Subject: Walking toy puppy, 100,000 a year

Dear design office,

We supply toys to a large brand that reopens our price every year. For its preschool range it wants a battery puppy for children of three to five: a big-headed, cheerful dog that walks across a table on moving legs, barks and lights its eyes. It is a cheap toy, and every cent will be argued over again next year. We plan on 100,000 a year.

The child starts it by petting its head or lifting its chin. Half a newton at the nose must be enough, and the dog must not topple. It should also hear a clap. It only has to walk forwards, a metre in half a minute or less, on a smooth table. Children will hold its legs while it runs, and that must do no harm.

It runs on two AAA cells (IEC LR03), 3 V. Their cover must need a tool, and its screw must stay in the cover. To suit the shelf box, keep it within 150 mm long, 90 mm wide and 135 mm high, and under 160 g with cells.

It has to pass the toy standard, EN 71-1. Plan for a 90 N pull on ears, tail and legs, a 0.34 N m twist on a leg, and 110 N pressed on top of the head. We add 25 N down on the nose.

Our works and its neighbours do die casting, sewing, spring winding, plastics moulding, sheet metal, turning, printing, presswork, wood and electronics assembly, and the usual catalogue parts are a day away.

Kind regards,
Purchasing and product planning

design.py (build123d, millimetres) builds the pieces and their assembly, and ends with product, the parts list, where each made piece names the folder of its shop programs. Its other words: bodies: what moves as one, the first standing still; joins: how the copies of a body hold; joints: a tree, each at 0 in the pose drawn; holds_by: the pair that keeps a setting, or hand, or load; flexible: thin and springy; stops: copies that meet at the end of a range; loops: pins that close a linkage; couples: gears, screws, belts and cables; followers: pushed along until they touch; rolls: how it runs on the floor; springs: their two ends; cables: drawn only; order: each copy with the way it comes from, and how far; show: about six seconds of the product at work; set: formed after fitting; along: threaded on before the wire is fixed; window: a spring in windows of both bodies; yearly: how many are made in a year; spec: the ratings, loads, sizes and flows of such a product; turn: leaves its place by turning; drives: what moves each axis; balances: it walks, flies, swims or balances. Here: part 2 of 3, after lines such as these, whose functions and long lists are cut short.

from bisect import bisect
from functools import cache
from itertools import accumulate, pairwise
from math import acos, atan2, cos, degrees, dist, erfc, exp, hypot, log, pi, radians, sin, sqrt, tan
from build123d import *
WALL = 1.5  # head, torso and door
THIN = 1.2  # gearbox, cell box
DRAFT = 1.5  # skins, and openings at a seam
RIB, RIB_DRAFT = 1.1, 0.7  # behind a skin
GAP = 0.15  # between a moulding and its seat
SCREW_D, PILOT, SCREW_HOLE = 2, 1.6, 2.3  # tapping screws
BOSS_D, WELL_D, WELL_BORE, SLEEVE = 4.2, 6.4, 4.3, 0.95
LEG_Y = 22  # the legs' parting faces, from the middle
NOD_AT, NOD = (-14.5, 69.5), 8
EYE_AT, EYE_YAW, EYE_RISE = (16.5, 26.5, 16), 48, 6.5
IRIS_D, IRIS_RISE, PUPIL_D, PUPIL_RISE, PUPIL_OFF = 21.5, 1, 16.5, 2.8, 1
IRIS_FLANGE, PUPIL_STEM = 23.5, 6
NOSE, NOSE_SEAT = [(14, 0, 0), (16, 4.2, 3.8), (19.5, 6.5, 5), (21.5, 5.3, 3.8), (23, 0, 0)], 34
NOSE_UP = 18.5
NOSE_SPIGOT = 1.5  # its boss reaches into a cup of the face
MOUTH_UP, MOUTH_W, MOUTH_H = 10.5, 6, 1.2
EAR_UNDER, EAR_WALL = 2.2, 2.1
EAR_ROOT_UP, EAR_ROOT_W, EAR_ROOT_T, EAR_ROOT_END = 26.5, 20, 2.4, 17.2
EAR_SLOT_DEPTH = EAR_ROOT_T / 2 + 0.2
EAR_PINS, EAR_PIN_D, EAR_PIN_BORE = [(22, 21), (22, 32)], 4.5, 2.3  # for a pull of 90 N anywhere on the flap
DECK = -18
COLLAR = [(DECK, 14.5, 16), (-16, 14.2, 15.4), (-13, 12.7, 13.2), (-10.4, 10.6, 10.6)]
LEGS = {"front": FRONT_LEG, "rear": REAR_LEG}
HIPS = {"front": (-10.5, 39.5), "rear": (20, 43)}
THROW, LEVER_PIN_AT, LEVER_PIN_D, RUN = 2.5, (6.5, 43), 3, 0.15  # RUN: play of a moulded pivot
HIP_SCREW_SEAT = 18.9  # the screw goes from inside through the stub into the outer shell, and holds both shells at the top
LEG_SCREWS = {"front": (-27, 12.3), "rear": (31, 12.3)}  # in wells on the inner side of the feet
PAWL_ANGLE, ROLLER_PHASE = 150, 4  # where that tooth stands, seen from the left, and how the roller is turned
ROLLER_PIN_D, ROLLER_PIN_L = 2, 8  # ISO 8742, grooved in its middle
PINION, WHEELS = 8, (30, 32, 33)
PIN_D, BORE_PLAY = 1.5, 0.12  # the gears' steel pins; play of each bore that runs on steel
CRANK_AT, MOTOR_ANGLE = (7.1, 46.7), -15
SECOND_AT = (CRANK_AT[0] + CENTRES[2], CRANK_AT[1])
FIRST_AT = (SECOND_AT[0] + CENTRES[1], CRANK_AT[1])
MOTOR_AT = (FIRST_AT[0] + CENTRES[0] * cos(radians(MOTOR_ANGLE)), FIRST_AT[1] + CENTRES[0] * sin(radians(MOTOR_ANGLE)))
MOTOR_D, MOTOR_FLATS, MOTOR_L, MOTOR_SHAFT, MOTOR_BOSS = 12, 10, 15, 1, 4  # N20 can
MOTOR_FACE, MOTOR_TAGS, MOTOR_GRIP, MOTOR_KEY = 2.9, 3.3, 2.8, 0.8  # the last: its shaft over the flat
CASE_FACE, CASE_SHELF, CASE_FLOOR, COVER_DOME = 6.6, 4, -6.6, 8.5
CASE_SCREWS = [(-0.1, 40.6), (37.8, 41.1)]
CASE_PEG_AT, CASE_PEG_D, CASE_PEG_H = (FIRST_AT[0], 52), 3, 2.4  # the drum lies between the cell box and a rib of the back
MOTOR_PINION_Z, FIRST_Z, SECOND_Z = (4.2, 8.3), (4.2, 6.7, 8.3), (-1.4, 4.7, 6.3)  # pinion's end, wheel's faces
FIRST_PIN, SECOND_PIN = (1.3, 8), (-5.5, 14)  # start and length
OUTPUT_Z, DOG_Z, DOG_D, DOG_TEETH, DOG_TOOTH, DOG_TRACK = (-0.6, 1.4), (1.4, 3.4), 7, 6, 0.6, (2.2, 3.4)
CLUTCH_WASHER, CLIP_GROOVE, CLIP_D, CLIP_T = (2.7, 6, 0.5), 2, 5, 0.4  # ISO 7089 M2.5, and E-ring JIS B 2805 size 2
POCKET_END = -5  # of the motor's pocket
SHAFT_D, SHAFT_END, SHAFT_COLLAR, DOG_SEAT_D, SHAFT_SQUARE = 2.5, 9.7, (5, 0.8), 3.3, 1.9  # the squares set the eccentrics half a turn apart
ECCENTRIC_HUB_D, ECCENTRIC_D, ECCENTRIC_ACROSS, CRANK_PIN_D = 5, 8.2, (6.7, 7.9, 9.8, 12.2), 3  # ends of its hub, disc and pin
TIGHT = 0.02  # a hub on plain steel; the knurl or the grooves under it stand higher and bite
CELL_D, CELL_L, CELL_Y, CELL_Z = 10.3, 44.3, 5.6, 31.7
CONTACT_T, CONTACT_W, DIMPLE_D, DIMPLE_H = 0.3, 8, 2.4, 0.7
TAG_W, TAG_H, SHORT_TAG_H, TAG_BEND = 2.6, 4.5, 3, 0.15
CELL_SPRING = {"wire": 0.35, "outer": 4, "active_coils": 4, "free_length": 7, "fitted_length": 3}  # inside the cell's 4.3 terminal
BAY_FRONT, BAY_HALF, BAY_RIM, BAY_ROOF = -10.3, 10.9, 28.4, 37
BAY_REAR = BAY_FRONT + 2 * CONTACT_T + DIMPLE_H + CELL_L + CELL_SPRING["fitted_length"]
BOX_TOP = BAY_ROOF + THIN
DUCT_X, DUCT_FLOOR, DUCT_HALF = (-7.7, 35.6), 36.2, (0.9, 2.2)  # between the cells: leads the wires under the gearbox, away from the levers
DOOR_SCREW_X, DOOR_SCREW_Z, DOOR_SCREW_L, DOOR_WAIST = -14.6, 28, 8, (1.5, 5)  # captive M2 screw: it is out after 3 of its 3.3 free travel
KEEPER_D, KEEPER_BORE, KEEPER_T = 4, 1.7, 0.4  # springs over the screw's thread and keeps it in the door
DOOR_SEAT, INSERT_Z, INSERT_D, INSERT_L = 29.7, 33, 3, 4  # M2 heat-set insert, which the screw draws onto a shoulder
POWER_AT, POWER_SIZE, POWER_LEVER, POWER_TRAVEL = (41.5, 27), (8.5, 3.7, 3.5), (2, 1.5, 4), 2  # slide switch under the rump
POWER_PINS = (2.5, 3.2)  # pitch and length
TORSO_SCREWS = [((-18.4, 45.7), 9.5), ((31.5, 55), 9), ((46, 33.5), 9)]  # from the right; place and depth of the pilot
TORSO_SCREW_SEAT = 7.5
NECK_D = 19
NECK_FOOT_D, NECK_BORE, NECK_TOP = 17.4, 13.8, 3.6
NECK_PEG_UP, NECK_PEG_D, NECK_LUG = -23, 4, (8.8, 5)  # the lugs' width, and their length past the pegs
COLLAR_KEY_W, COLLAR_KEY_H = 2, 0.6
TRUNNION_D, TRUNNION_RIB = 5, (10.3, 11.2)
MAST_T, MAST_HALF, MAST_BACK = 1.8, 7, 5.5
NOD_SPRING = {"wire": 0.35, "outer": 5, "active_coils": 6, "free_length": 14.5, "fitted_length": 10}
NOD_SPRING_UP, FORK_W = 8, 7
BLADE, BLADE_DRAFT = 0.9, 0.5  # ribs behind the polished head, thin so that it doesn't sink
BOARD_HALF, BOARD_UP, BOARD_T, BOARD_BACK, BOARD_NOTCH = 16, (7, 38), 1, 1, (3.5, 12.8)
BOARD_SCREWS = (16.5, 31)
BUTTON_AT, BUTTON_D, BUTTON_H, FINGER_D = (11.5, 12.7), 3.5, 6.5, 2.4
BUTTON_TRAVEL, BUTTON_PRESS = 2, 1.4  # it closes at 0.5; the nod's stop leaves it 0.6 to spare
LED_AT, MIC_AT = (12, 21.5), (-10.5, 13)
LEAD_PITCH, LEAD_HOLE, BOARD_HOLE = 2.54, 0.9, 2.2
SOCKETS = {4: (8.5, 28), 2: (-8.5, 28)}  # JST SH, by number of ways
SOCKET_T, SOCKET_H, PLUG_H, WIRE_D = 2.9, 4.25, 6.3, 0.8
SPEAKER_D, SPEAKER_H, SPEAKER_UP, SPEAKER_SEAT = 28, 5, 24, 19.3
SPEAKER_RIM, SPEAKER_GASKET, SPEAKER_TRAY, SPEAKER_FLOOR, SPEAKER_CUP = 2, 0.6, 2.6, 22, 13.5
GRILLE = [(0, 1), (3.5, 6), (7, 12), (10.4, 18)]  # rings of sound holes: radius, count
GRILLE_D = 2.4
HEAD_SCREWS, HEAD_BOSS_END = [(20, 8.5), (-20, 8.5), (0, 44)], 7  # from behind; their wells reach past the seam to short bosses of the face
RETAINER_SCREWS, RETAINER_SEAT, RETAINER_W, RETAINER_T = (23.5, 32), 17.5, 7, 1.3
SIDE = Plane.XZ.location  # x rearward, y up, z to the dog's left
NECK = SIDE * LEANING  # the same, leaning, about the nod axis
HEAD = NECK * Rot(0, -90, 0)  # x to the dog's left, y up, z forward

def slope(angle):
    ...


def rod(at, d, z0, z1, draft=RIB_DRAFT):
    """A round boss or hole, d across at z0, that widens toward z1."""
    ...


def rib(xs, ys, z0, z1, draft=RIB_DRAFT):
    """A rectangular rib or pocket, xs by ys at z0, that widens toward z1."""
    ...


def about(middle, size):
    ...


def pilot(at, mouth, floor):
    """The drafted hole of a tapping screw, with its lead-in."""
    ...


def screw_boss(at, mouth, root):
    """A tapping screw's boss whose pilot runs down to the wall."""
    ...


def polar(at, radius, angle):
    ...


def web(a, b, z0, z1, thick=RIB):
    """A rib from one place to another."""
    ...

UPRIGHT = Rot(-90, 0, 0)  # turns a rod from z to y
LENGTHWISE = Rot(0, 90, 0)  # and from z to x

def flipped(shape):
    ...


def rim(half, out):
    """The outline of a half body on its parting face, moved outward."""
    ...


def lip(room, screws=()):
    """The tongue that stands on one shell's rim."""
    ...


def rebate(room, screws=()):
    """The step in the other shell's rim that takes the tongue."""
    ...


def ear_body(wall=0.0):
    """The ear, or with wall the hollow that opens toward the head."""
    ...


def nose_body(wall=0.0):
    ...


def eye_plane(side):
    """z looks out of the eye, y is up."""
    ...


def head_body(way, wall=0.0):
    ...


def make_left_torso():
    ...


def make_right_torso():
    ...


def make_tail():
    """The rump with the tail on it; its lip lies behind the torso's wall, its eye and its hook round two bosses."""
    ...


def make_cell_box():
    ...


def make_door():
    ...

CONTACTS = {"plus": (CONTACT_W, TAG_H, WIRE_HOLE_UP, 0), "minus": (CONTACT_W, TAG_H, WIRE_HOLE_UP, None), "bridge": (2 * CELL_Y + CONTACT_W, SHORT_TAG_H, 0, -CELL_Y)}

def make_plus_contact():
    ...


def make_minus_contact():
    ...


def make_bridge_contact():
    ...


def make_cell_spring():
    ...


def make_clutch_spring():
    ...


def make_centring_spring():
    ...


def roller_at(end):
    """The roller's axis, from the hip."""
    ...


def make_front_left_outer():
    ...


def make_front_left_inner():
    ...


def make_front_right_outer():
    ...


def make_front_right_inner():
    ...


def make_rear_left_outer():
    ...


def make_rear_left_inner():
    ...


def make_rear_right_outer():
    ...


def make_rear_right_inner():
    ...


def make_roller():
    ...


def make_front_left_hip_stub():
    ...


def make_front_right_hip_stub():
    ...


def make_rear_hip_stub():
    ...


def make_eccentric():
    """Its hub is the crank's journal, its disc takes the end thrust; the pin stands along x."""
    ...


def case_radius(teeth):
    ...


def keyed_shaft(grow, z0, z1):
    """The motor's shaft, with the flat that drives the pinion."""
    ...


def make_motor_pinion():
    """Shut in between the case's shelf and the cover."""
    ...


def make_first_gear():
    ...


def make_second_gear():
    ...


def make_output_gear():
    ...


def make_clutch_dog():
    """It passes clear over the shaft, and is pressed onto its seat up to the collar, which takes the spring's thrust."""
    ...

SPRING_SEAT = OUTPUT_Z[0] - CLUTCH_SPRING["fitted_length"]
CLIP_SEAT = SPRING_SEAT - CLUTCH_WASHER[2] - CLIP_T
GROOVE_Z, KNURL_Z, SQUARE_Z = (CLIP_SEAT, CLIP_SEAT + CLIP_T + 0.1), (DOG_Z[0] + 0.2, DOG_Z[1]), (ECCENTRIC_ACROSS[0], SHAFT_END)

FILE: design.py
def shaft_profile():
    r, seat, rim_r, top, edge = SHAFT_D / 2, DOG_SEAT_D / 2, SHAFT_COLLAR[0] / 2, DOG_Z[1] + SHAFT_COLLAR[1], 0.4
    return [(0, -SHAFT_END), (r - edge, -SHAFT_END), (r, edge - SHAFT_END), (r, KNURL_Z[0]), (seat - 0.15, KNURL_Z[0]), (seat, KNURL_Z[0] + 0.15), (seat, DOG_Z[1]), (rim_r - 0.15, DOG_Z[1]),
            (rim_r, DOG_Z[1] + 0.15), (rim_r, top - 0.15), (rim_r - 0.15, top), (r, top), (r, SHAFT_END - edge), (r - edge, SHAFT_END), (0, SHAFT_END)]


def make_crank_shaft():
    """Headed and hardened: a knurled seat and a collar for the dog, a groove for the clip behind the spring, a square for each eccentric."""
    with BuildPart() as shaft:
        with BuildSketch(Plane.XZ):
            Polygon(*shaft_profile(), align=None)
        revolve(axis=Axis.Z)
        add(rod((0, 0), SHAFT_COLLAR[0], *GROOVE_Z, 0) - rod((0, 0), CLIP_GROOVE, *GROOVE_Z, 0), mode=Mode.SUBTRACT)
        flats = rod((0, 0), SHAFT_COLLAR[0], *SQUARE_Z, 0) - rib(about(0, SHAFT_SQUARE), about(0, SHAFT_SQUARE), *SQUARE_Z, 0)
        add([flats, flipped(flats)], mode=Mode.SUBTRACT)
    return shaft.part


def motor_can(grow, z0, z1, draft=RIB_DRAFT):
    with BuildPart() as can:
        add(rod(MOTOR_AT, MOTOR_D + 2 * grow, z0, z1, draft))
        add(rib(about(MOTOR_AT[0], 30), about(MOTOR_AT[1], MOTOR_FLATS + 2 * grow), z0, z1, draft), mode=Mode.INTERSECT)
    return can.part


CHAMBERS = [(CRANK_AT, WHEELS[2]), (SECOND_AT, WHEELS[1]), (FIRST_AT, WHEELS[0])]


def case_peg(root, way):
    return rod(CASE_PEG_AT, CASE_PEG_D, root, root + way * CASE_PEG_H, -RIB_DRAFT)


def make_gearbox_case():
    with BuildPart() as case:
        add([rod(at, 2 * (case_radius(teeth) + THIN), MOTOR_FACE, CASE_FACE) for at, teeth in CHAMBERS[1:]])
        add(rod(CRANK_AT, 2 * (case_radius(WHEELS[2]) + THIN) - 0.3, CASE_FLOOR - THIN, CASE_FACE))
        add(rod(SECOND_AT, 2 * (case_radius(PINION) + THIN), SECOND_Z[0] - 0.2 - THIN, MOTOR_FACE))
        add(rod(SECOND_AT, PIN_D + 2.2, CASE_FLOOR, SECOND_Z[0] - 0.2))
        add(motor_can(THIN, POCKET_END, CASE_FACE))
        add([rod(at, BOSS_D, CASE_FACE - 6.3, CASE_FACE) for at in CASE_SCREWS])
        add([rod(CASE_PEG_AT, CASE_PEG_D + 1, 0, MOTOR_FACE), case_peg(0, -1)])
        add([rod(at, 2 * case_radius(teeth), CASE_SHELF, CASE_FACE) for at, teeth in CHAMBERS[1:]], mode=Mode.SUBTRACT)
        add(rod(CRANK_AT, 2 * case_radius(WHEELS[2]) - 0.2, CASE_FLOOR, CASE_FACE), mode=Mode.SUBTRACT)
        add(rod(SECOND_AT, 2 * case_radius(PINION), SECOND_Z[0] - 0.2, CASE_FACE), mode=Mode.SUBTRACT)
        add(motor_can(-0.1, CASE_SHELF, CASE_FACE), mode=Mode.SUBTRACT)
        add(rod(SECOND_AT, PIN_D + 1, SECOND_Z[0] - 0.5, SECOND_Z[0] - 0.1, 0))  # thrust faces
        add(rod(FIRST_AT, PIN_D + 2, FIRST_PIN[0] - 1, FIRST_Z[0] - 0.1, 0))
        add(motor_can(0.08, MOTOR_FACE, POCKET_END), mode=Mode.SUBTRACT)
        add([rod(polar(MOTOR_AT, size / 2 + 0.6 - 2 * TIGHT, angle + turn), 1.2, MOTOR_FACE - MOTOR_GRIP, MOTOR_FACE, 0)  # centring ribs
             for size, angle in ((MOTOR_D, 0), (MOTOR_FLATS, 90)) for turn in (0, 180)])
        add(rod(MOTOR_AT, MOTOR_BOSS + 0.1, MOTOR_FACE, CASE_SHELF, 0), mode=Mode.SUBTRACT)
        add([rod(CRANK_AT, ECCENTRIC_HUB_D + RUN, CASE_FLOOR - THIN, 0, 0), rod(CASE_PEG_AT, CASE_PEG_D - 1, 0.8, CASE_SHELF)], mode=Mode.SUBTRACT)
        for at, (start, _) in ((FIRST_AT, FIRST_PIN), (SECOND_AT, SECOND_PIN)):
            add(rod(at, PIN_D + 0.03, start, CASE_FACE, 0), mode=Mode.SUBTRACT)
        add([pilot(at, CASE_FACE, CASE_FACE - 5.4) for at in CASE_SCREWS], mode=Mode.SUBTRACT)
    return case.part


def make_gearbox_cover():
    top, dome = CASE_FACE + THIN, [(FIRST_AT, WHEELS[0]), (MOTOR_AT, PINION)]
    with BuildPart() as cover:
        add([rod(at, 2 * (case_radius(teeth) + THIN), CASE_FACE, top, 0) for at, teeth in CHAMBERS])
        add(motor_can(THIN, CASE_FACE, top, 0))
        add([rod(at, BOSS_D + 0.2, CASE_FACE, top, 0) for at in CASE_SCREWS])
        add([rod(at, 2 * (case_radius(teeth) + THIN) - 0.2, top, COVER_DOME + THIN, 0) for at, teeth in dome])
        add(case_peg(COVER_DOME + THIN, 1))
        add([rod(at, PIN_D + 2, top, start + length + 1.1, 0) for at, (start, length) in ((FIRST_AT, FIRST_PIN), (SECOND_AT, SECOND_PIN))])
        add([rod(at, 2 * case_radius(teeth), CASE_FACE, COVER_DOME, 0) for at, teeth in dome], mode=Mode.SUBTRACT)
        for at, (start, length) in ((FIRST_AT, FIRST_PIN), (SECOND_AT, SECOND_PIN)):
            add(rod(at, PIN_D + 0.03, CASE_FACE, start + length + 0.1, 0), mode=Mode.SUBTRACT)
        add(rod(CRANK_AT, ECCENTRIC_HUB_D + RUN, CASE_FACE, top, 0), mode=Mode.SUBTRACT)
        add([rod(at, SCREW_HOLE, CASE_FACE, top, 0) for at in CASE_SCREWS], mode=Mode.SUBTRACT)
    return cover.part


# ================================================================ neck and head
def neck_bore(end=NECK_TOP):
    return UPRIGHT * rod((0, 0), NECK_BORE - 0.4, end, NECK_PEG_UP - 20)


def mast_pilots(start=-BOARD_BACK):
    return [LENGTHWISE * rod((0, up), PILOT, start, MAST_BACK - 1, 0) for up in BOARD_SCREWS]


def make_neck_post():
    """Tube for the wires, with the head's trunnions, the centring spring's window and the mast for the board."""
    foot, shoulder, low = NECK_FOOT_D / 2, COLLAR[-1][0], NECK_PEG_UP - NECK_LUG[1]
    length, high = NOD_SPRING["fitted_length"], NOD_SPRING["outer"] + 0.2
    frame = NOD_SPRING_UP + high / 2 + 1.6
    with BuildPart() as post:
        with BuildSketch():
            Polygon((0, low), (foot, low), (foot, shoulder), (NECK_D / 2, shoulder), (NECK_D / 2, NECK_TOP), (0, NECK_TOP), align=None)
        revolve(axis=Axis.Y)
        for way in (1, -1):  # below the deck only two lugs are left
            add(rib((way * NECK_LUG[0] / 2, way * 12), (low - 1, DECK - 2), -12, 12, 0), mode=Mode.SUBTRACT)
            add(rib((-12, 12), (NECK_TOP, NECK_TOP + 1), 0, way * 12), mode=Mode.SUBTRACT)  # draft of the top face
            add(rod((0, 0), TRUNNION_D + 1.7, way * (TRUNNION_RIB[0] - 0.25), way * NECK_BORE / 2))
            add(rod((0, 0), TRUNNION_D - 0.04, way * (TRUNNION_RIB[1] + 0.7), way * NECK_BORE / 2, 0.6))
            add(rod((0, 0), TRUNNION_D - 2.6, way * foot, way * 14), mode=Mode.SUBTRACT)
        add(rib((foot - 0.5, foot + COLLAR_KEY_H), (shoulder - 3, shoulder), -COLLAR_KEY_W / 2, COLLAR_KEY_W / 2, 0))
        add(rod((0, NECK_PEG_UP), NECK_PEG_D + 0.15, -12, 12, 0), mode=Mode.SUBTRACT)
        with BuildSketch():
            Polygon((-NECK_D / 2 + 0.2, NECK_TOP - 0.2), (NECK_D / 2 - 0.2, NECK_TOP - 0.2), (MAST_HALF, NECK_TOP + 2), (MAST_HALF, frame), (MAST_BACK, frame + 1.5),
                    (MAST_BACK, BOARD_SCREWS[1]), (-BOARD_BACK, BOARD_SCREWS[1]), (-BOARD_BACK, frame), (-MAST_HALF, frame), (-MAST_HALF, NECK_TOP + 2), align=None)
            with Locations((0, NOD_SPRING_UP)):
                Rectangle(length, high, mode=Mode.SUBTRACT)
                with GridLocations(length, 1, 2, 1):  # tongues inside the spring's ends
                    SlotOverall(3.4, 3)
        extrude(amount=MAST_T / 2, both=True)
        add([LENGTHWISE * rod((0, up), BOSS_D, -BOARD_BACK, MAST_BACK, 0) for up in BOARD_SCREWS])
        add([neck_bore(), *mast_pilots()], mode=Mode.SUBTRACT)
    return post.part


def make_collar():
    """A hollow bell, z up the neck, trapped between the post's shoulder and the torso's deck."""
    def bell(rings, wall):
        return Solid.make_loft([Pos(0, 0, up) * Wire([Edge.make_ellipse(length - wall, width - wall + 0.01)]) for up, length, width in rings])
    with BuildPart() as hollow:
        add(bell(COLLAR, WALL))
        add(rib((-20, 20), (-20, 20), COLLAR[-1][0] - WALL, 0, 0), mode=Mode.SUBTRACT)
    with BuildPart() as collar:
        add(bell(COLLAR, 0))
        add(hollow.part, mode=Mode.SUBTRACT)
        add(rod((0, 0), NECK_FOOT_D + GAP, DECK, 0, 0), mode=Mode.SUBTRACT)
        add(rib((0, NECK_FOOT_D / 2 + COLLAR_KEY_H + 0.1), about(0, COLLAR_KEY_W + 0.1), DECK, 0, 0), mode=Mode.SUBTRACT)
    return collar.part


def head_openings():
    """The neck's way, whose rim stops the nod, and the slots of the ear roots: the openings that cross the seam."""
    with BuildPart() as throat:
        with BuildSketch(Plane.XZ.rotated((-NOD, 0, 0)).offset(2)):
            with Locations((0, -2)):
                SlotOverall(NECK_D + 4, NECK_D + 0.8, rotation=90)
        extrude(amount=10)
    slots = [rib((side * (EAR_ROOT_END + 3), side * 35), about(EAR_ROOT_UP, EAR_ROOT_W + 0.5), EAR_SLOT_DEPTH, -2, 0) for side in (1, -1)]
    return [throat.part, *slots]


def finger_end(top):
    """Where the middle of a finger's round end stands, so that it has pressed its button at the end of the nod."""
    lean = radians(NOD)
    reach = top - BUTTON_PRESS + FINGER_D / 2
    return BUTTON_AT[1] * cos(lean) - reach * sin(lean), reach * cos(lean) + BUTTON_AT[1] * sin(lean)


def head_fittings(way):
    """What both head shells carry: trunnion ribs, the fork on the centring spring, a finger for one button."""
    notch = MAST_HALF + NOD_SPRING_UP * slope(NOD) + 0.7
    up, end = finger_end(BOARD_BACK + BOARD_T + BUTTON_H if way > 0 else BUTTON_H - BOARD_BACK)
    with BuildPart() as fittings:
        add([rib((side * TRUNNION_RIB[0], side * TRUNNION_RIB[1]), (-12, TRUNNION_D / 2 + 1.8), 0, 36, BLADE_DRAFT) for side in (1, -1)])
        add(rib(about(0, FORK_W), about(NOD_SPRING_UP, BLADE), NOD_SPRING["fitted_length"] / 2, 38, BLADE_DRAFT))
        add(rib(about(0, MAST_T + 0.6), about(NOD_SPRING_UP, 4), notch, 0), mode=Mode.SUBTRACT)
        add(rib(about(BUTTON_AT[0], BLADE), about(up, FINGER_D), end, 36, BLADE_DRAFT))
        with Locations((BUTTON_AT[0], up, end)):
            Cylinder(FINGER_D / 2, BLADE, rotation=(0, 90, 0))
    return fittings.part


def trunnion_seat():
    return LENGTHWISE * rod((0, 0), TRUNNION_D + RUN, -TRUNNION_RIB[1] - 1, TRUNNION_RIB[1] + 1, 0)


def eye_hole(side, grow=0.0, depth=3):
    return eye_plane(side).location * rod((0, 0), IRIS_D + 0.1 + 2 * grow, -depth, depth, 0)


def nose_pocket(grow=0.0):
    seat = Solid.extrude(Face(rim(nose_body(), 0.1 + grow)), (0, 0, 6))
    return Pos(0, NOSE_UP, NOSE_SEAT - grow) * (seat + rod((0, 0), BOSS_D + 2 * grow, -NOSE_SPIGOT, 1, 0))


def make_face_shell():
    room = head_body(1, WALL)
    with BuildPart() as hollow:
        add(room)
        add(head_fittings(1), mode=Mode.SUBTRACT)
        add([screw_boss(at, HEAD_BOSS_END, 30) for at in HEAD_SCREWS], mode=Mode.SUBTRACT)
        add([screw_boss((0, up), RETAINER_SEAT, 38) for up in RETAINER_SCREWS], mode=Mode.SUBTRACT)
        add(rib(about(0, 24), about(NOSE_UP, 18), NOSE_SEAT - WALL, 40, 0), mode=Mode.SUBTRACT)
        add(rod((0, NOSE_UP), WELL_D, NOSE_SEAT - NOSE_SPIGOT - WALL, 40, 0), mode=Mode.SUBTRACT)
    with BuildPart() as shell:
        add(head_body(1))
        add(hollow.part, mode=Mode.SUBTRACT)
        add(rebate(room), mode=Mode.SUBTRACT)
        add(head_openings(), mode=Mode.SUBTRACT)
        add(trunnion_seat(), mode=Mode.SUBTRACT)
        add([eye_hole(side) for side in (1, -1)], mode=Mode.SUBTRACT)
        add(nose_pocket(), mode=Mode.SUBTRACT)
        add(rod((0, NOSE_UP), SCREW_HOLE, NOSE_SEAT - 4, NOSE_SEAT + 1, 0), mode=Mode.SUBTRACT)
        with BuildSketch(Plane.XY.offset(28)):  # the mouth, a smile through which the microphone hears
            with BuildLine(mode=Mode.PRIVATE) as smile:
                ThreePointArc((-MOUTH_W / 2, MOUTH_UP + 0.6), (0, MOUTH_UP), (MOUTH_W / 2, MOUTH_UP + 0.6))
            SlotArc(smile.edge(), MOUTH_H)
        extrude(amount=12, dir=(0, 0, 1), mode=Mode.SUBTRACT)
    return shell.part


def make_rear_head_shell():
    room, speaker = head_body(-1, WALL), (0, SPEAKER_UP)
    pins, shoulder = [(side * out, up) for out, up in EAR_PINS for side in (1, -1)], EAR_SLOT_DEPTH
    bores = [rod(at, EAR_PIN_BORE, -EAR_ROOT_T, 24, -BLADE_DRAFT) for at in pins]
    wells = [rod(at, WELL_D, -HEAD_BOSS_END, 30, 1) for at in HEAD_SCREWS]
    with BuildPart() as posts:  # under the ears' pins, webbed to the wall
        add([rod(at, EAR_PIN_D + 0.3, shoulder, 22, 1) for at in pins])
        add([web(at, (1.5 * at[0], at[1]), shoulder, 20) for at in pins])
        add(bores, mode=Mode.SUBTRACT)
    with BuildPart() as seat:  # ring for the speaker's rim, tied to the fork's foot
        add([rod(speaker, SPEAKER_D + 2.4, SPEAKER_SEAT - 2.2, 30), rib(about(0, FORK_W), (NOD_SPRING_UP, SPEAKER_UP), SPEAKER_SEAT - 2.2, 30)])
        add(rod(speaker, SPEAKER_D + 0.2, SPEAKER_SEAT, 10), mode=Mode.SUBTRACT)
        add(rod(speaker, SPEAKER_D - 4, 30, 10, DRAFT), mode=Mode.SUBTRACT)
    with BuildPart() as hollow:
        add(room)
        add(head_fittings(-1), mode=Mode.SUBTRACT)
        add(seat.part, mode=Mode.SUBTRACT)
        add(wells, mode=Mode.SUBTRACT)
        add(posts.part, mode=Mode.SUBTRACT)
    with BuildPart() as shell:
        add(head_body(-1))
        add(hollow.part, mode=Mode.SUBTRACT)
        add([lip(room), *(well.split(Plane.XY, Keep.BOTTOM) for well in wells)])
        add(head_openings(), mode=Mode.SUBTRACT)
        add([rod(at, EAR_PIN_D - 0.1, -EAR_ROOT_T, shoulder) - bore for at, bore in zip(pins, bores)])
        add(trunnion_seat(), mode=Mode.SUBTRACT)
        add([rod(at, WELL_BORE, WALL - HEAD_BOSS_END, 30, 1) for at in HEAD_SCREWS], mode=Mode.SUBTRACT)
        add([rod(at, SCREW_HOLE, -HEAD_BOSS_END, 0, 0) for at in HEAD_SCREWS], mode=Mode.SUBTRACT)
        add([rod(polar(speaker, r, 360 * k / count), GRILLE_D, SPEAKER_SEAT, 30, 0) for r, count in GRILLE for k in range(count)], mode=Mode.SUBTRACT)
        mirror(about=Plane.XY, mode=Mode.REPLACE)
    return shell.part


def ear_pin_holes(start=-3, end=3):
    return [LENGTHWISE * rod((-out, up), EAR_PIN_D + GAP, start, end, 0) for out, up in EAR_PINS]


def ear_root(reach):
    return rib(about(0, EAR_ROOT_T), about(EAR_ROOT_UP, EAR_ROOT_W), EAR_ROOT_END, reach, BLADE_DRAFT)


def ear(mirrored):
    with BuildPart() as hollow:
        add(ear_body(EAR_WALL))
        add(ear_root(45), mode=Mode.SUBTRACT)
    with BuildPart() as flap:
        add(ear_body())
        add(hollow.part, mode=Mode.SUBTRACT)
        add(ear_root(32))
        add(ear_pin_holes(), mode=Mode.SUBTRACT)
        if mirrored:
            mirror(about=Plane.XY, mode=Mode.REPLACE)
    return flap.part


def make_left_ear():
    return ear(False)


def make_right_ear():
    return ear(True)


def make_nose():
    with BuildPart() as hollow:
        add(nose_body(THIN))
        add(rod((0, 0), BOSS_D - 0.2, 0, 6), mode=Mode.SUBTRACT)
    with BuildPart() as nose:
        add(nose_body())
        add(hollow.part, mode=Mode.SUBTRACT)
        add(rod((0, 0), BOSS_D - 0.2, -NOSE_SPIGOT, 0, 0))
        add(pilot((0, 0), -NOSE_SPIGOT, 3.7), mode=Mode.SUBTRACT)
    return nose.part


IRIS_BACK = -WALL - 0.1 - 1  # its flange lies behind the face's wall


def iris_hole():
    return rod((0, PUPIL_OFF), PUPIL_D + 0.1, 2, IRIS_BACK - 1)


def make_iris():
    """A ring that the LED lights from behind; the pupil's hole stands off its middle, along y."""
    r = IRIS_D / 2
    with BuildPart() as iris:
        with BuildSketch(Plane.XZ):
            with BuildLine():
                Polyline((r, 0), (r, IRIS_BACK + 1), (IRIS_FLANGE / 2, IRIS_BACK + 1), (IRIS_FLANGE / 2, IRIS_BACK), (0, IRIS_BACK), (0, 1.7 * IRIS_RISE))
                RadiusArc((0, 1.7 * IRIS_RISE), (r, 0), r * r / (3.4 * IRIS_RISE) + IRIS_RISE)
            make_face()
        revolve(axis=Axis.Z)
        add(iris_hole(), mode=Mode.SUBTRACT)
    return iris.part


def make_eye_dome():
    r, stem, edge = PUPIL_D / 2, 1.3, IRIS_RISE - 0.2
    with BuildPart() as dome:
        with BuildSketch(Plane.XZ):
            with BuildLine():
                ThreePointArc((0, PUPIL_RISE), (r / 2, PUPIL_RISE - (PUPIL_RISE - edge) * 0.24), (r, edge))
                Polyline((r, edge), (r + 0.05, IRIS_BACK), (r + 0.9, IRIS_BACK), (r + 0.9, IRIS_BACK - 1), (r - THIN, IRIS_BACK - 1), (r - THIN - 0.1, edge - 0.9))
                ThreePointArc((r - THIN - 0.1, edge - 0.9), (r / 2, PUPIL_RISE - 1.8), (stem, PUPIL_RISE - 1.35))
                Line((stem, PUPIL_RISE - 1.35), (stem - 0.1, stem - 0.1 - PUPIL_STEM))
                RadiusArc((stem - 0.1, stem - 0.1 - PUPIL_STEM), (0, -PUPIL_STEM), stem - 0.1)
                Line((0, -PUPIL_STEM), (0, PUPIL_RISE))
            make_face()
        revolve(axis=Axis.Z)
    return dome.part


def iris_place(side):
    """The pupil stands high and toward the nose."""
    return eye_plane(side).location * Rot(0, 0, side * 40)


def retainer_line():
    """The retainer's front face seen from above, as (left, forward): from the middle to the end of the wing that bears on the left dome's stem."""
    ball = (iris_place(1) * Pos(0, PUPIL_OFF, 1.2 - PUPIL_STEM)).position
    touch = polar((ball.X, ball.Z), -1.2, 90 - EYE_YAW)
    return [(0, RETAINER_SEAT), (touch[0] - (RETAINER_SEAT - touch[1]) / slope(EYE_YAW), RETAINER_SEAT), polar(touch, 2.5, -EYE_YAW)]


def make_eye_retainer():
    middle, knee, end = retainer_line()
    thick, up = RETAINER_T, EYE_AT[1] + 1
    back = [polar(end, -thick, 90 - EYE_YAW), (knee[0] - thick * slope(EYE_YAW / 2), knee[1] - thick), (0, middle[1] - thick)]
    with BuildPart() as retainer:
        with BuildSketch(Plane.XZ.offset(-up)):
            Polygon(*back[::-1], end, knee, middle, align=None)
            mirror(about=Plane.YZ)
        extrude(amount=RETAINER_W / 2, both=True)
        with BuildSketch(Plane.XY.offset(RETAINER_SEAT)):
            with Locations((0, sum(RETAINER_SCREWS) / 2)):
                SlotCenterToCenter(RETAINER_SCREWS[1] - RETAINER_SCREWS[0], 5.5, rotation=90)
        extrude(amount=-thick)
        add([rod((0, at), SCREW_HOLE, RETAINER_SEAT - 2, RETAINER_SEAT + 1, 0) for at in RETAINER_SCREWS], mode=Mode.SUBTRACT)
    return retainer.part


def board_outline():
    (low, high), (notch, deep) = BOARD_UP, BOARD_NOTCH
    half = [(notch - 1, deep), (notch, deep - 1), (notch, low), (BOARD_HALF, low), (BOARD_HALF, high - 3), (BOARD_HALF - 3, high)]
    return half + [(-x, y) for x, y in half[::-1]]


LEADED = [LED_AT, (-LED_AT[0], LED_AT[1]), MIC_AT]


def make_board():
    with BuildPart() as board:
        with BuildSketch():
            Polygon(*board_outline(), align=None)
            with Locations(*[(0, up) for up in BOARD_SCREWS]):
                Circle(BOARD_HOLE / 2, mode=Mode.SUBTRACT)
            with Locations(*LEADED), GridLocations(LEAD_PITCH, 1, 2, 1):
                Circle(LEAD_HOLE / 2, mode=Mode.SUBTRACT)
        extrude(amount=BOARD_T, dir=(0, 0, 1))
    return board.part


# ================================================================ bought parts
def turned(outline):
    """A round part from its half section, as (radius, z)."""
    with BuildPart() as part:
        with BuildSketch(Plane.XZ):
            Polygon(*outline, align=None)
        revolve(axis=Axis.Z)
    return part.part


def pan_screw(length, head_d, head_h, point):
    r = SCREW_D / 2
    with BuildPart() as screw:
        add(turned([(0, -length), (r - point[0], -length), (r, point[1] - length), (r, 0), (head_d / 2, 0), (head_d / 2, head_h / 2), (head_d / 2 - 0.7, head_h), (0, head_h)]))
        with Locations((0, 0, head_h)):  # cross recess
            Box(2, 0.45, 2, mode=Mode.SUBTRACT)
            Box(0.45, 2, 2, mode=Mode.SUBTRACT)
    return screw.part


def make_tapping_screw(length=6):
    return pan_screw(length, 3.8, 1.66, (0.8, 1.6))


def make_hip_screw():
    return make_tapping_screw(8)


def make_torso_screw():
    return make_tapping_screw(12)


def make_door_screw():
    waist, length = DOOR_WAIST
    with BuildPart() as screw:
        add(pan_screw(DOOR_SCREW_L, 4, 1.6, (0.25, 0.25)))
        add(rod((0, 0), SCREW_D + 1, -length, 0, 0) - rod((0, 0), waist, -length, 0, 0), mode=Mode.SUBTRACT)
    return screw.part


def make_door_washer():
    return turned([(KEEPER_BORE / 2, 0), (KEEPER_D / 2, 0), (KEEPER_D / 2, KEEPER_T), (KEEPER_BORE / 2, KEEPER_T)])


def make_clutch_washer():
    bore, d, thick = CLUTCH_WASHER
    return turned([(bore / 2, 0), (d / 2, 0), (d / 2, thick), (bore / 2, thick)])


def make_clutch_clip():
    with BuildPart() as clip:
        with BuildSketch():
            Circle(CLIP_D / 2)
            Circle(CLIP_GROOVE / 2, mode=Mode.SUBTRACT)
            Polygon((0, -CLIP_GROOVE / 3), (CLIP_D, -CLIP_GROOVE), (CLIP_D, CLIP_GROOVE), (0, CLIP_GROOVE / 3), align=None, mode=Mode.SUBTRACT)
        extrude(amount=CLIP_T)
    return clip.part


def make_door_insert():
    return turned([(SCREW_D / 2, 0), (SCREW_D / 2, -INSERT_L), (INSERT_D / 2, -INSERT_L), (INSERT_D / 2, 0)])


def dowel(d, length):
    r = d / 2
    return turned([(0, 0), (r - 0.15, 0), (r, 0.15), (r, length - 0.15), (r - 0.15, length), (0, length)])


def make_roller_pin():
    return dowel(ROLLER_PIN_D, ROLLER_PIN_L)


def make_first_pin():
    return dowel(PIN_D, FIRST_PIN[1])


def make_second_pin():
    return dowel(PIN_D, SECOND_PIN[1])


def make_cell():
    r, top = CELL_D / 2, CELL_L - 1.2
    return turned([(0, 0), (r - 0.4, 0), (r, 0.5), (r, top - 0.5), (r - 0.4, top), (1.85, top), (1.85, CELL_L), (0, CELL_L)])


def make_motor():
    with BuildPart() as motor:
        add(Pos(-MOTOR_AT[0], -MOTOR_AT[1]) * motor_can(0, 0, -MOTOR_L, 0))
        add(rod((0, 0), MOTOR_BOSS, 0, 0.7, 0))
        add([rib(about(0, 1.5), about(way * MOTOR_TAGS, 0.3), -MOTOR_L, -MOTOR_L - 1.5, 0) for way in (1, -1)])
        add(rod((0, 0), MOTOR_SHAFT + 0.04, 1 - MOTOR_L, 1, 0), mode=Mode.SUBTRACT)
    return motor.part


def make_motor_shaft():
    with BuildPart() as shaft:
        add([rod((0, 0), MOTOR_SHAFT, 1.05 - MOTOR_L, 1, 0), keyed_shaft(0, 1, MOTOR_PINION_Z[1] - MOTOR_FACE)])
    return shaft.part


def make_power_switch():
    length, width, height = POWER_SIZE
    with BuildPart() as switch:
        add(rib(about(0, length - 0.4), about(0, width - 0.4), 0, height, 0))
        add(rib(about(0, length), about(0, width), 0.8, height, 0))  # steel frame
        add(rib(about(0, POWER_LEVER[0] + POWER_TRAVEL + 0.2), about(0, POWER_LEVER[1] + 0.2), height - 1, height, 0), mode=Mode.SUBTRACT)
        add([rib(about(k * POWER_PINS[0], 0.6), about(0, 0.4), -POWER_PINS[1], 0, 0) for k in (-1, 0, 1)])
    return switch.part


def make_power_lever():
    with BuildPart() as lever:
        add(rib(about(-POWER_TRAVEL / 2, POWER_LEVER[0]), about(0, POWER_LEVER[1]), POWER_SIZE[2] - 0.95, POWER_SIZE[2] + POWER_LEVER[2], 0))
    return lever.part


def make_head_switch():
    with BuildPart() as switch:
        add(rib(about(0, 6), about(0, 6), 0, BUTTON_H - BUTTON_TRAVEL - 0.5, 0))
        add([rib(about(x, 0.7), about(0, 9), 0, 0.3, 0) for x in (2.25, -2.25)])
        add(rod((0, 0), BUTTON_D + 0.2, 0.8, BUTTON_H, 0), mode=Mode.SUBTRACT)
    return switch.part


def make_head_switch_button():
    r = BUTTON_D / 2
    return turned([(0, BUTTON_TRAVEL + 0.85), (r, BUTTON_TRAVEL + 0.85), (r, BUTTON_H - 0.15), (r - 0.15, BUTTON_H), (0, BUTTON_H)])


def make_led():
    with BuildPart() as led:
        add([rod((0, 0), 3.8, 0, 1, 0), rod((0, 0), 3, 1, 3.7, 0)])
        with Locations((0, 0, 3.7)):
            Sphere(1.5)
        add([rib(about(way * LEAD_PITCH / 2, 0.5), about(0, 0.5), -4, 0, 0) for way in (1, -1)])
    return led.part


def make_microphone():
    with BuildPart() as microphone:
        add(rod((0, 0), 6, 0, 2.7, 0))
        fillet(microphone.edges().group_by(Axis.Z)[-1], 0.25)
        add(rod((0, 0), 4.4, 2.7, 2.9, 0))  # dust cloth
        add([rod((way * LEAD_PITCH / 2, 0), 0.4, -2, 0, 0) for way in (1, -1)])
    return microphone.part


def make_speaker():
    """The steel basket with the magnet and the terminals; sound leaves along z."""
    r, mouth, floor, face = SPEAKER_D / 2, SPEAKER_D / 2 - SPEAKER_RIM - 0.8, SPEAKER_FLOOR / 2, -SPEAKER_GASKET
    with BuildPart() as basket:
        add(turned([(0, -SPEAKER_TRAY), (floor, -SPEAKER_TRAY), (mouth, face), (r - SPEAKER_RIM, face), (r - SPEAKER_RIM, 0), (r, 0), (r, face - 0.5),
                    (mouth + 0.5, face - 0.5), (floor + 0.4, -SPEAKER_TRAY - 0.5), (0, -SPEAKER_TRAY - 0.5)]))
        with PolarLocations((SPEAKER_CUP + SPEAKER_FLOOR) / 4, 6):
            Cylinder(1.1, 20, mode=Mode.SUBTRACT)
        add(rod((0, 0), SPEAKER_CUP, -SPEAKER_H, -SPEAKER_TRAY, 0))
        add(rib(about(0, 5), about(-(SPEAKER_CUP + SPEAKER_FLOOR) / 4, 3.6), -SPEAKER_TRAY - 1.1, -SPEAKER_TRAY - 0.5, 0))
    return basket.part

def make_speaker_cone():
    edge, coil_r, low = SPEAKER_D / 2 - SPEAKER_RIM, SPEAKER_CUP * 0.36, 0.6 - SPEAKER_TRAY
    film = [(0, low + 1.2), (coil_r / 2, low + 0.9), (coil_r, low), (edge - 2.8, -SPEAKER_GASKET), (edge - 0.02, -SPEAKER_GASKET)]
    return turned(film + [(r, z + 0.25) for r, z in film[::-1]])


def plug_outline(ways, grow, z0, z1):
    """JST SH: 1 mm pitch, with a key on one side."""
    with BuildPart() as outline:
        add(rib(about(0, ways + 1 + 2 * grow), about(0, 1.9 + 2 * grow), z0, z1, 0))
        add(rib(about(0, 0.6 + 2 * grow), (0, 1.2 + grow), z0, z1, 0))
    return outline.part


def socket(ways):
    with BuildPart() as housing:
        add(rib(about(0, ways + 2), about(0, SOCKET_T), 0, SOCKET_H, 0))
        add(plug_outline(ways, 0, 1.3, SOCKET_H), mode=Mode.SUBTRACT)
    return housing.part


def plug(ways):
    with BuildPart() as housing:
        add(plug_outline(ways, 0.01, 1.3, SOCKET_H))
        add(rib(about(0, ways + 3), about(0, SOCKET_T - 0.1), SOCKET_H, PLUG_H, 0))
    return housing.part


def make_harness_socket():
    return socket(4)


def make_harness_plug():
    return plug(4)


def make_speaker_socket():
    return socket(2)


def make_speaker_plug():
    return plug(2)


# ================================================================ where the pieces stand
OVER, ROUND = Rot(180, 0, 0), Rot(0, 180, 0)
SIDES = {"left": 1, "right": -1}
FEET = [(end, side) for side in SIDES for end in LEGS]


def beside(at, across=0.0):
    """A place in the side view, across to the dog's left."""
    return SIDE * Pos(*at, across)


def hip(end, side, across=LEG_Y):
    return beside(HIPS[end], SIDES[side] * across)


def stub_place(end, side):
    return hip(end, side, 0) * (OVER if side == "right" else Pos())


def roller_place(end, side):
    return hip(end, side) * Pos(*roller_at(end), 0)


def in_bay(x, y, way):
    """On a cell's axis, z along way."""
    return Plane((x, y, CELL_Z), x_dir=(0, way, 0), z_dir=(way, 0, 0)).location


CELL_STACK = CONTACT_T + CELL_SPRING["fitted_length"]
POWER = Plane((POWER_AT[0], 0, POWER_AT[1] + POWER_SIZE[2]), x_dir=(0, 1, 0), z_dir=(0, 0, -1)).location
SPEAKER = HEAD * Pos(0, SPEAKER_UP, -SPEAKER_SEAT) * ROUND


def on_front(at):
    return HEAD * Pos(*at, BOARD_BACK + BOARD_T)


def on_back(at):
    return HEAD * Pos(*at, BOARD_BACK) * ROUND


if __name__ == "__main__":
    screw, hip_screw, torso_screw, stub, eccentric = make_tapping_screw(), make_hip_screw(), make_torso_screw(), make_rear_hip_stub(), make_eccentric()
    roller, roller_pin, cell, cell_spring = make_roller(), make_roller_pin(), make_cell(), make_cell_spring()
    iris, dome, led, switch, button = make_iris(), make_eye_dome(), make_led(), make_head_switch(), make_head_switch_button()
    assembly = Compound(children=[
        SIDE * make_left_torso(),  # Left torso-1
        SIDE * make_right_torso(),  # Right torso-1
        *[beside(at, -TORSO_SCREW_SEAT) * OVER * torso_screw for at, _ in TORSO_SCREWS],  # Torso screw
        SIDE * make_tail(),  # Tail-1
        Pos() * make_cell_box(),  # Cell box-1
        in_bay(BAY_FRONT, -CELL_Y, 1) * make_plus_contact(),  # Plus contact-1
        in_bay(BAY_FRONT, CELL_Y, 1) * make_minus_contact(),  # Minus contact-1
        in_bay(BAY_REAR, 0, -1) * make_bridge_contact(),  # Bridge contact-1
        in_bay(BAY_FRONT + CONTACT_T, CELL_Y, 1) * cell_spring,  # Cell spring-1
        in_bay(BAY_REAR - CONTACT_T, -CELL_Y, -1) * cell_spring,  # Cell spring-2
        in_bay(BAY_FRONT + CELL_STACK, CELL_Y, 1) * cell,  # Cell-1
        in_bay(BAY_REAR - CELL_STACK, -CELL_Y, -1) * cell,  # Cell-2
        Pos() * make_door(),  # Door-1
        Pos(DOOR_SCREW_X, 0, DOOR_SCREW_Z) * OVER * make_door_screw(),  # Door screw-1
        Pos(DOOR_SCREW_X, 0, DOOR_SEAT - KEEPER_T) * make_door_washer(),  # Door washer-1
        Pos(DOOR_SCREW_X, 0, INSERT_Z + INSERT_L) * make_door_insert(),  # Door insert-1
        POWER * make_power_switch(),  # Power switch-1
        POWER * make_power_lever(),  # Power switch lever-1
        SIDE * make_gearbox_case(),  # Gearbox case-1
        SIDE * make_gearbox_cover(),  # Gearbox cover-1
        *[beside(at, CASE_FACE + THIN) * screw for at in CASE_SCREWS],  # Gearbox screw
        beside(MOTOR_AT, MOTOR_FACE) * make_motor(),  # Motor-1
        beside(MOTOR_AT, MOTOR_FACE) * make_motor_shaft(),  # Motor shaft-1
        beside(MOTOR_AT) * make_motor_pinion(),  # Motor pinion-1
        beside(FIRST_AT, FIRST_PIN[0]) * make_first_pin(),  # First gear pin-1
        beside(FIRST_AT) * make_first_gear(),  # First gear-1
        beside(SECOND_AT, SECOND_PIN[0]) * make_second_pin(),  # Second gear pin-1
        beside(SECOND_AT) * make_second_gear(),  # Second gear-1
        beside(CRANK_AT) * make_output_gear(),  # Output gear-1
        beside(CRANK_AT) * make_clutch_dog(),  # Clutch dog-1
        beside(CRANK_AT, SPRING_SEAT) * make_clutch_spring(),  # Clutch spring-1
        beside(CRANK_AT, CLIP_SEAT + CLIP_T) * make_clutch_washer(),  # Clutch washer-1
        beside(CRANK_AT, CLIP_SEAT) * make_clutch_clip(),  # Clutch clip-1
        beside(CRANK_AT) * make_crank_shaft(),  # Crank shaft-1
        beside(CRANK_AT) * eccentric,  # Eccentric-1
        beside(CRANK_AT) * ROUND * eccentric,  # Eccentric-2
        hip("front", "left", 0) * make_front_left_hip_stub(),  # Front left hip stub-1
        hip("front", "right", 0) * make_front_right_hip_stub(),  # Front right hip stub-1
        *[stub_place("rear", side) * stub for side in SIDES],  # Rear hip stub
        hip("front", "left") * make_front_left_inner(),  # Front left inner shell-1
        hip("front", "left") * make_front_left_outer(),  # Front left outer shell-1
        hip("rear", "left") * make_rear_left_inner(),  # Rear left inner shell-1
        hip("rear", "left") * make_rear_left_outer(),  # Rear left outer shell-1
        hip("front", "right") * make_front_right_inner(),  # Front right inner shell-1
        hip("front", "right") * make_front_right_outer(),  # Front right outer shell-1
        hip("rear", "right") * make_rear_right_inner(),  # Rear right inner shell-1
        hip("rear", "right") * make_rear_right_outer(),  # Rear right outer shell-1
        *[stub_place(*foot) * Pos(0, 0, HIP_SCREW_SEAT) * OVER * hip_screw for foot in FEET],  # Hip screw
        *[beside(LEG_SCREWS[end], SIDES[side] * (LEG_Y - WALL)) * (OVER if side == "left" else Pos()) * screw for end, side in FEET],  # Leg screw
        *[roller_place(*foot) * Pos(0, 0, -ROLLER_PIN_L / 2) * roller_pin for foot in FEET],  # Roller pin
        *[roller_place(*foot) * Rot(0, 0, ROLLER_PHASE) * roller for foot in FEET],  # Roller
        NECK * make_neck_post(),  # Neck post-1
        NECK * UPRIGHT * make_collar(),  # Collar-1
        HEAD * Pos(0, NOD_SPRING_UP, -NOD_SPRING["fitted_length"] / 2) * make_centring_spring(),  # Centring spring-1
        HEAD * Pos(0, 0, BOARD_BACK) * make_board(),  # Board-1
        *[on_front((0, up)) * screw for up in BOARD_SCREWS],  # Board screw
        *[on_front(at) * led for at in LEADED[:2]],  # Eye LED
        on_front(MIC_AT) * make_microphone(),  # Microphone-1
        *[face(BUTTON_AT) * switch for face in (on_front, on_back)],  # Head switch
        *[face(BUTTON_AT) * button for face in (on_front, on_back)],  # Head switch button
        on_back(SOCKETS[4]) * make_harness_socket(),  # Harness socket-1
        on_back(SOCKETS[4]) * make_harness_plug(),  # Harness plug-1
        on_back(SOCKETS[2]) * make_speaker_socket(),  # Speaker socket-1
        on_back(SOCKETS[2]) * make_speaker_plug(),  # Speaker plug-1
        HEAD * make_face_shell(),  # Face shell-1
        HEAD * make_rear_head_shell(),  # Rear head shell-1
        *[HEAD * Pos(*at, HEAD_BOSS_END - WALL) * OVER * screw for at in HEAD_SCREWS],  # Head screw
        *[HEAD * iris_place(side) * iris for side in SIDES.values()],  # Iris
        *[HEAD * iris_place(side) * Pos(0, PUPIL_OFF, 0) * dome for side in SIDES.values()],  # Eye dome
        HEAD * make_eye_retainer(),  # Eye retainer-1
        *[HEAD * Pos(0, up, RETAINER_SEAT - RETAINER_T) * OVER * screw for up in RETAINER_SCREWS],  # Retainer screw
        HEAD * Pos(0, NOSE_UP, NOSE_SEAT) * make_nose(),  # Nose-1
        HEAD * Pos(0, NOSE_UP, NOSE_SEAT - NOSE_SPIGOT - WALL) * OVER * screw,  # Nose screw-1
        NECK * make_left_ear(),  # Left ear-1
        NECK * make_right_ear(),  # Right ear-1
        SPEAKER * make_speaker(),  # Speaker-1
        SPEAKER * make_speaker_cone(),  # Speaker cone-1
    ])


# ================================================================ the product
def spot(place, *at):
    return [round(v, 3) for v in (place * Pos(*at)).position]


def way_of(place, *way):
    return [round(v, 4) for v in (place * Pos(*way)).position - place.position]


def copies(name, count):
    return [f"{name}-{k + 1}" for k in range(count)]


def made(folder, material, finish):
    return {"folder": folder, "material": material, "finish": finish}


def unit(name, material, finish, grams):
    return {"bought": name, "material": material, "finish": finish, "grams": grams}


def put(names, way=None, travel=30):
    return {"put": [names] if isinstance(names, str) else names, **({"from": way, "travel": travel} if way else {})}


def hinge(name, on, moves, place, **more):
    return {"name": name, "type": "hinge", "on": on, "moves": moves, "at": spot(place, 0, 0, 0), "axis": LEFT, **more}


WHITE, BLACK, SATIN, NATURAL = "#f4f4f2 plastic", "#0c0c0e plastic", "#161618 matt plastic", "#ece6d2 plastic"
LEFT, RIGHT, UP, DOWN = [0, -1, 0], [0, 1, 0], [0, 0, 1], [0, 0, -1]
FORWARD, BACKWARD = way_of(HEAD, 0, 0, 1), way_of(HEAD, 0, 0, -1)
OUTWARD = {"left": LEFT, "right": RIGHT}
SWING = {"front": 9, "rear": 11}
MOTOR_NAME = "brushed DC motor N20, 3 V, 9000 rpm, 0.6 mN m at 0.22 A, shaft with a flat"
POWER_NAME = "slide switch SPDT, 8.5 x 3.7, 2 mm travel, lever 4"
BUTTON_NAME = "detector switch 6 x 6 x 6.5, SMD, closes at 0.5 of 2 mm travel, 0.4 N"
SPEAKER_NAME = "small loudspeaker 28 x 5, 8 ohm, 0.5 W"


def shell_name(end, side, half):
    return f"{end.capitalize()} {side} {half} shell"


def stub_copy(end, side):
    return f"Front {side} hip stub-1" if end == "front" else f"Rear hip stub-{list(SIDES).index(side) + 1}"


def leg_groups(end, side):
    k, out = FEET.index((end, side)) + 1, OUTWARD[side]
    return [{"group": f"roller {k}", "steps": [put(f"Roller-{k}"), put(f"Roller pin-{k}", LEFT, 10)]},
            {"group": f"{end} {side} leg", "steps": [put(f"{shell_name(end, side, 'inner')}-1"), put(f"@roller {k}", out), put(f"{shell_name(end, side, 'outer')}-1", out),
                                                     put(f"Leg screw-{k}", [-v for v in out])]}]


def side_steps(side):
    """A half of the torso gets both its legs while it is open, so that nothing is loose in it when it closes."""
    out, steps = OUTWARD[side], [put(f"{side.capitalize()} torso-1")]
    for end in ("rear", "front"):
        steps += [put(stub_copy(end, side), [-v for v in out]), put(f"@{end} {side} leg", out), put(f"Hip screw-{FEET.index((end, side)) + 1}", [-v for v in out])]
    return steps


def wire(colour, *runs):
    """runs: (body, frame, points in that frame)."""
    return {"d": WIRE_D, "finish": f"{colour} plastic", "through": [[body_name, spot(place, *point)] for body_name, place, points in runs for point in points]}


def up_the_neck(k):
    """From under the neck to way k of the harness plug; the bow behind the board is the slack."""
    x, lane, top = SOCKETS[4][0] + k - 1.5, 2.7 + 0.95 * k, BOARD_BACK - PLUG_H
    return "frame", HEAD, [(lane, -19, -1.5), (lane, -8, -1.5), (lane, 3, -1.5), (lane + 0.6, 10, -4), (lane + 1.2, 17, -8), (x, SOCKETS[4][1] - 4, top - 5),
                           (x, SOCKETS[4][1] - 0.8, top - 3.4), (x, SOCKETS[4][1], top)]


def in_duct(y, layer, rear):
    """Forward along the duct in the cell box's roof."""
    return [(x, y, DUCT_FLOOR + 0.5 + layer * (WIRE_D + 0.1)) for x in range(rear, -1, -4)]


def to_switch(lane, y):
    """Out of the duct, over the end of the cell box and down onto a pin of the slide switch."""
    x, tip = POWER_AT[0], POWER_AT[1] + POWER_SIZE[2] + POWER_PINS[1]
    return [(33.2, lane + 0.2, 37.2), (35.2, lane + 0.9, 38.6), (38, 1 + 0.7 * y, 39.9), (x - 0.7, 0.3 + 0.9 * y, 38.9), (x - 0.1, y, tip + 2.4), (x, y, tip)]


def speaker_wire(colour, way):
    (x, up), top, tags = SOCKETS[2], BOARD_BACK - PLUG_H, SPEAKER_UP - (SPEAKER_CUP + SPEAKER_FLOOR) / 4
    loop = [(*polar((x - 2, 24.5), 7.5 + way / 2, angle), -10.3 - way / 2) for angle in (130, 165, 200, 240, 275)]  # lets the head open to the plug
    return wire(colour, ("frame", HEAD, [(x + way / 2, up, top), (x - 0.4 + way / 2, up + 0.7, top - 2.8 - way / 4), (x - 2.8 + way / 3, up + 2.6 + way / 2, top - 4.7 - way / 2), *loop]),
                ("head", HEAD, [(way - 4.4, tags + 0.9 - way / 1.5, -10.6), (way * 1.4 - 0.9, tags - way / 3, -12.6 + way / 3), (way * 1.4, tags, SPEAKER_TRAY + 1.1 - SPEAKER_SEAT)]))


WORLD, LANE, TAG_X, TAG_Z = Pos(), BOX_TOP + 0.6, BAY_FRONT - 0.6, BOX_TOP + TAG_BEND + CONTACT_T
TAG_Y = MOTOR_L - MOTOR_FACE + 1

product = {
    "name": "Robot puppy",
    "yearly": 100000,
    "pieces": {
        "Left torso": made("left_torso", "ABS", WHITE),
        "Right torso": made("right_torso", "ABS", WHITE),
        "Tail": made("tail", "TPE", SATIN),
        "Cell box": made("cell_box", "ABS", WHITE),
        "Door": made("door", "ABS", WHITE),
        **{f"{kind.capitalize()} contact": {**made(f"{kind}_contact", "steel DC01", "nickel"), "set": True} for kind in CONTACTS},
        "Cell spring": made("cell_spring", "spring steel", "nickel"),
        "Gearbox case": made("gearbox_case", "acetal (POM)", WHITE),
        "Gearbox cover": made("gearbox_cover", "acetal (POM)", WHITE),
        "Motor pinion": made("motor_pinion", "acetal (POM)", WHITE),
        "First gear": made("first_gear", "PA6", NATURAL),
        "Second gear": made("second_gear", "PA6", NATURAL),
        "Output gear": made("output_gear", "PA6", NATURAL),
        "Clutch dog": made("clutch_dog", "acetal (POM)", WHITE),
        "Clutch spring": made("clutch_spring", "spring steel", "steel"),
        "Crank shaft": made("crank_shaft", "bolt steel 23MnB4", "steel"),
        "Eccentric": made("eccentric", "PA6-GF30", NATURAL),
        **{f"{which} hip stub": made(f"{which.lower().replace(' ', '_')}_hip_stub", "acetal (POM)", BLACK) for which in ("Front left", "Front right", "Rear")},
        **{shell_name(*foot, half): made("_".join((*foot, half)), "ABS", BLACK) for foot in FEET for half in ("inner", "outer")},
        "Roller": made("roller", "TPU", SATIN),
        "Neck post": made("neck_post", "ABS", WHITE),
        "Collar": made("collar", "ABS", BLACK),
        "Centring spring": made("centring_spring", "spring steel", "steel"),
        "Board": made("board", "FR4", "green"),
        "Face shell": made("face_shell", "ABS", WHITE),
        "Rear head shell": made("rear_head_shell", "ABS", WHITE),
        "Iris": made("iris", "PC", "#8494b4 plastic"),
        "Eye dome": made("eye_dome", "PC", "#10141c plastic"),
        "Eye retainer": made("eye_retainer", "ABS", WHITE),
        "Nose": made("nose", "ABS", BLACK),
        "Left ear": made("left_ear", "ABS", SATIN),
        "Right ear": made("right_ear", "ABS", SATIN),
        **{f"{where} screw": {"bought": "TAPPING 2x6"} for where in ("Gearbox", "Leg", "Board", "Head", "Retainer", "Nose")},
        "Hip screw": {"bought": "TAPPING 2x8"},
        "Torso screw": {"bought": "TAPPING 2x12"},
        "Clutch washer": {"bought": f"ISO7089 M{SHAFT_D}"},
        "Clutch clip": {**unit(f"E-clip JIS B 2805 size {CLIP_GROOVE}", "spring steel", "blackened steel", 0.04), "flexible": True},
        "Door screw": {**unit("captive pan head screw M2 x 8, cross recess, waist 1.5", "zinc steel", "zinc steel", 0.22),
                       "threads": [{"male": True, "d": SCREW_D, "pitch": 0.4, "from": [0, 0, -DOOR_WAIST[1]], "to": [0, 0, -DOOR_SCREW_L]}]},
        "Door washer": {**unit("retaining washer for M2 screws, 1.7 x 4 x 0.4", "PA6", NATURAL, 0.005), "flexible": True},
        "Door insert": {"bought": f"INSERT M2x{INSERT_L}"},
        "Roller pin": unit(f"centre-grooved pin ISO 8742, {ROLLER_PIN_D} x {ROLLER_PIN_L}", "steel", "zinc steel", 0.2),
        "First gear pin": {"bought": f"ISO2338 {PIN_D}x{FIRST_PIN[1]}"},
        "Second gear pin": {"bought": f"ISO2338 {PIN_D}x{SECOND_PIN[1]}"},
        "Cell": {"bought": "CELL AAA", "grams": 11.5},
        "Eye LED": {"bought": "LED 3"},
        "Motor": unit(MOTOR_NAME, "zinc steel", "zinc steel", 5.2),
        "Motor shaft": unit(MOTOR_NAME, "steel", "steel", 0.1),
        "Power switch": unit(POWER_NAME, "zinc steel", "zinc steel", 0.24),
        "Power switch lever": unit(POWER_NAME, "pom", "black plastic", 0.04),
        "Head switch": unit(BUTTON_NAME, "pa6", "black plastic", 0.25),
        "Head switch button": unit(BUTTON_NAME, "pom", "grey plastic", 0.025),
        "Microphone": unit("electret microphone 6027 with pins, -42 dB", "aluminium", "aluminium", 0.26),
        "Speaker": unit(SPEAKER_NAME, "zinc steel", "zinc steel", 5.3),
        "Speaker cone": {**unit(SPEAKER_NAME, "polyester film", "black", 0.16), "flexible": True},
        "Harness socket": unit("JST SH socket BM04B-SRSS-TB, 4 ways, 1 A", "PA6", NATURAL, 0.1),
        "Harness plug": unit("JST SH plug SHR-04V-S, 4 ways, 1 A", "PA6", WHITE, 0.06),
        "Speaker socket": unit("JST SH socket BM02B-SRSS-TB, 2 ways, 1 A", "PA6", NATURAL, 0.07),
        "Speaker plug": unit("JST SH plug SHR-02V-S, 2 ways, 1 A", "PA6", WHITE, 0.04),
    },
    "bodies": {
        "frame": ["Left torso-1"],
        "head": ["Face shell-1", "Rear head shell-1", *copies("Head screw", 3), *copies("Iris", 2), *copies("Eye dome", 2), "Eye retainer-1",
                 *copies("Retainer screw", 2), "Nose-1", "Nose screw-1", "Left ear-1", "Right ear-1", "Speaker-1", "Speaker cone-1"],
        "rotor": ["Motor shaft-1", "Motor pinion-1"],
        "first gear": ["First gear-1"],
        "second gear": ["Second gear-1"],
        "crank": ["Crank shaft-1", "Output gear-1", "Clutch dog-1", "Clutch spring-1", "Clutch washer-1", "Clutch clip-1", *copies("Eccentric", 2)],
        **{f"{end} {side} leg": [stub_copy(end, side), f"Hip screw-{k}", f"Leg screw-{k}", *(f"{shell_name(end, side, half)}-1" for half in ("inner", "outer"))]
           for k, (end, side) in enumerate(FEET, 1)},
        **{f"{end} {side} roller": [f"Roller-{k}", f"Roller pin-{k}"] for k, (end, side) in enumerate(FEET, 1)},
        "power lever": ["Power switch lever-1"],
        "front button": ["Head switch button-1"],
        "rear button": ["Head switch button-2"],
    },
    "joins": [
        # Both are light push fits: flats carry the torque, a post of the torso backs the motor, and the cover the pinion
        ["Motor-1", "Gearbox case-1", "press"], ["Motor pinion-1", "Motor shaft-1", "press"],
        *[[f"Roller-{k}", f"Roller pin-{k}", "press"] for k in range(1, 5)],
        *[[hub, "Crank shaft-1", "press"] for hub in ("Clutch dog-1", *copies("Eccentric", 2))],
        *[[f"{kind.capitalize()} contact-1", "Cell box-1", "stake"] for kind in CONTACTS],  # by their bent tags
        ["Cell spring-1", "Minus contact-1", "solder"], ["Cell spring-2", "Bridge contact-1", "solder"],
        ["Door insert-1", "Cell box-1", "press"],  # knurled, and set in hot
        *[[part, "Board-1", "solder"] for part in (*copies("Eye LED", 2), *copies("Head switch", 2), "Microphone-1", "Harness socket-1", "Speaker socket-1")],
        ["Harness plug-1", "Harness socket-1", "press"], ["Speaker plug-1", "Speaker socket-1", "press"],  # their maker's friction lock
        *[[f"Iris-{k}", other, "glue"] for k in (1, 2) for other in ("Face shell-1", f"Eye dome-{k}")], ["Speaker-1", "Rear head shell-1", "glue"],
    ],
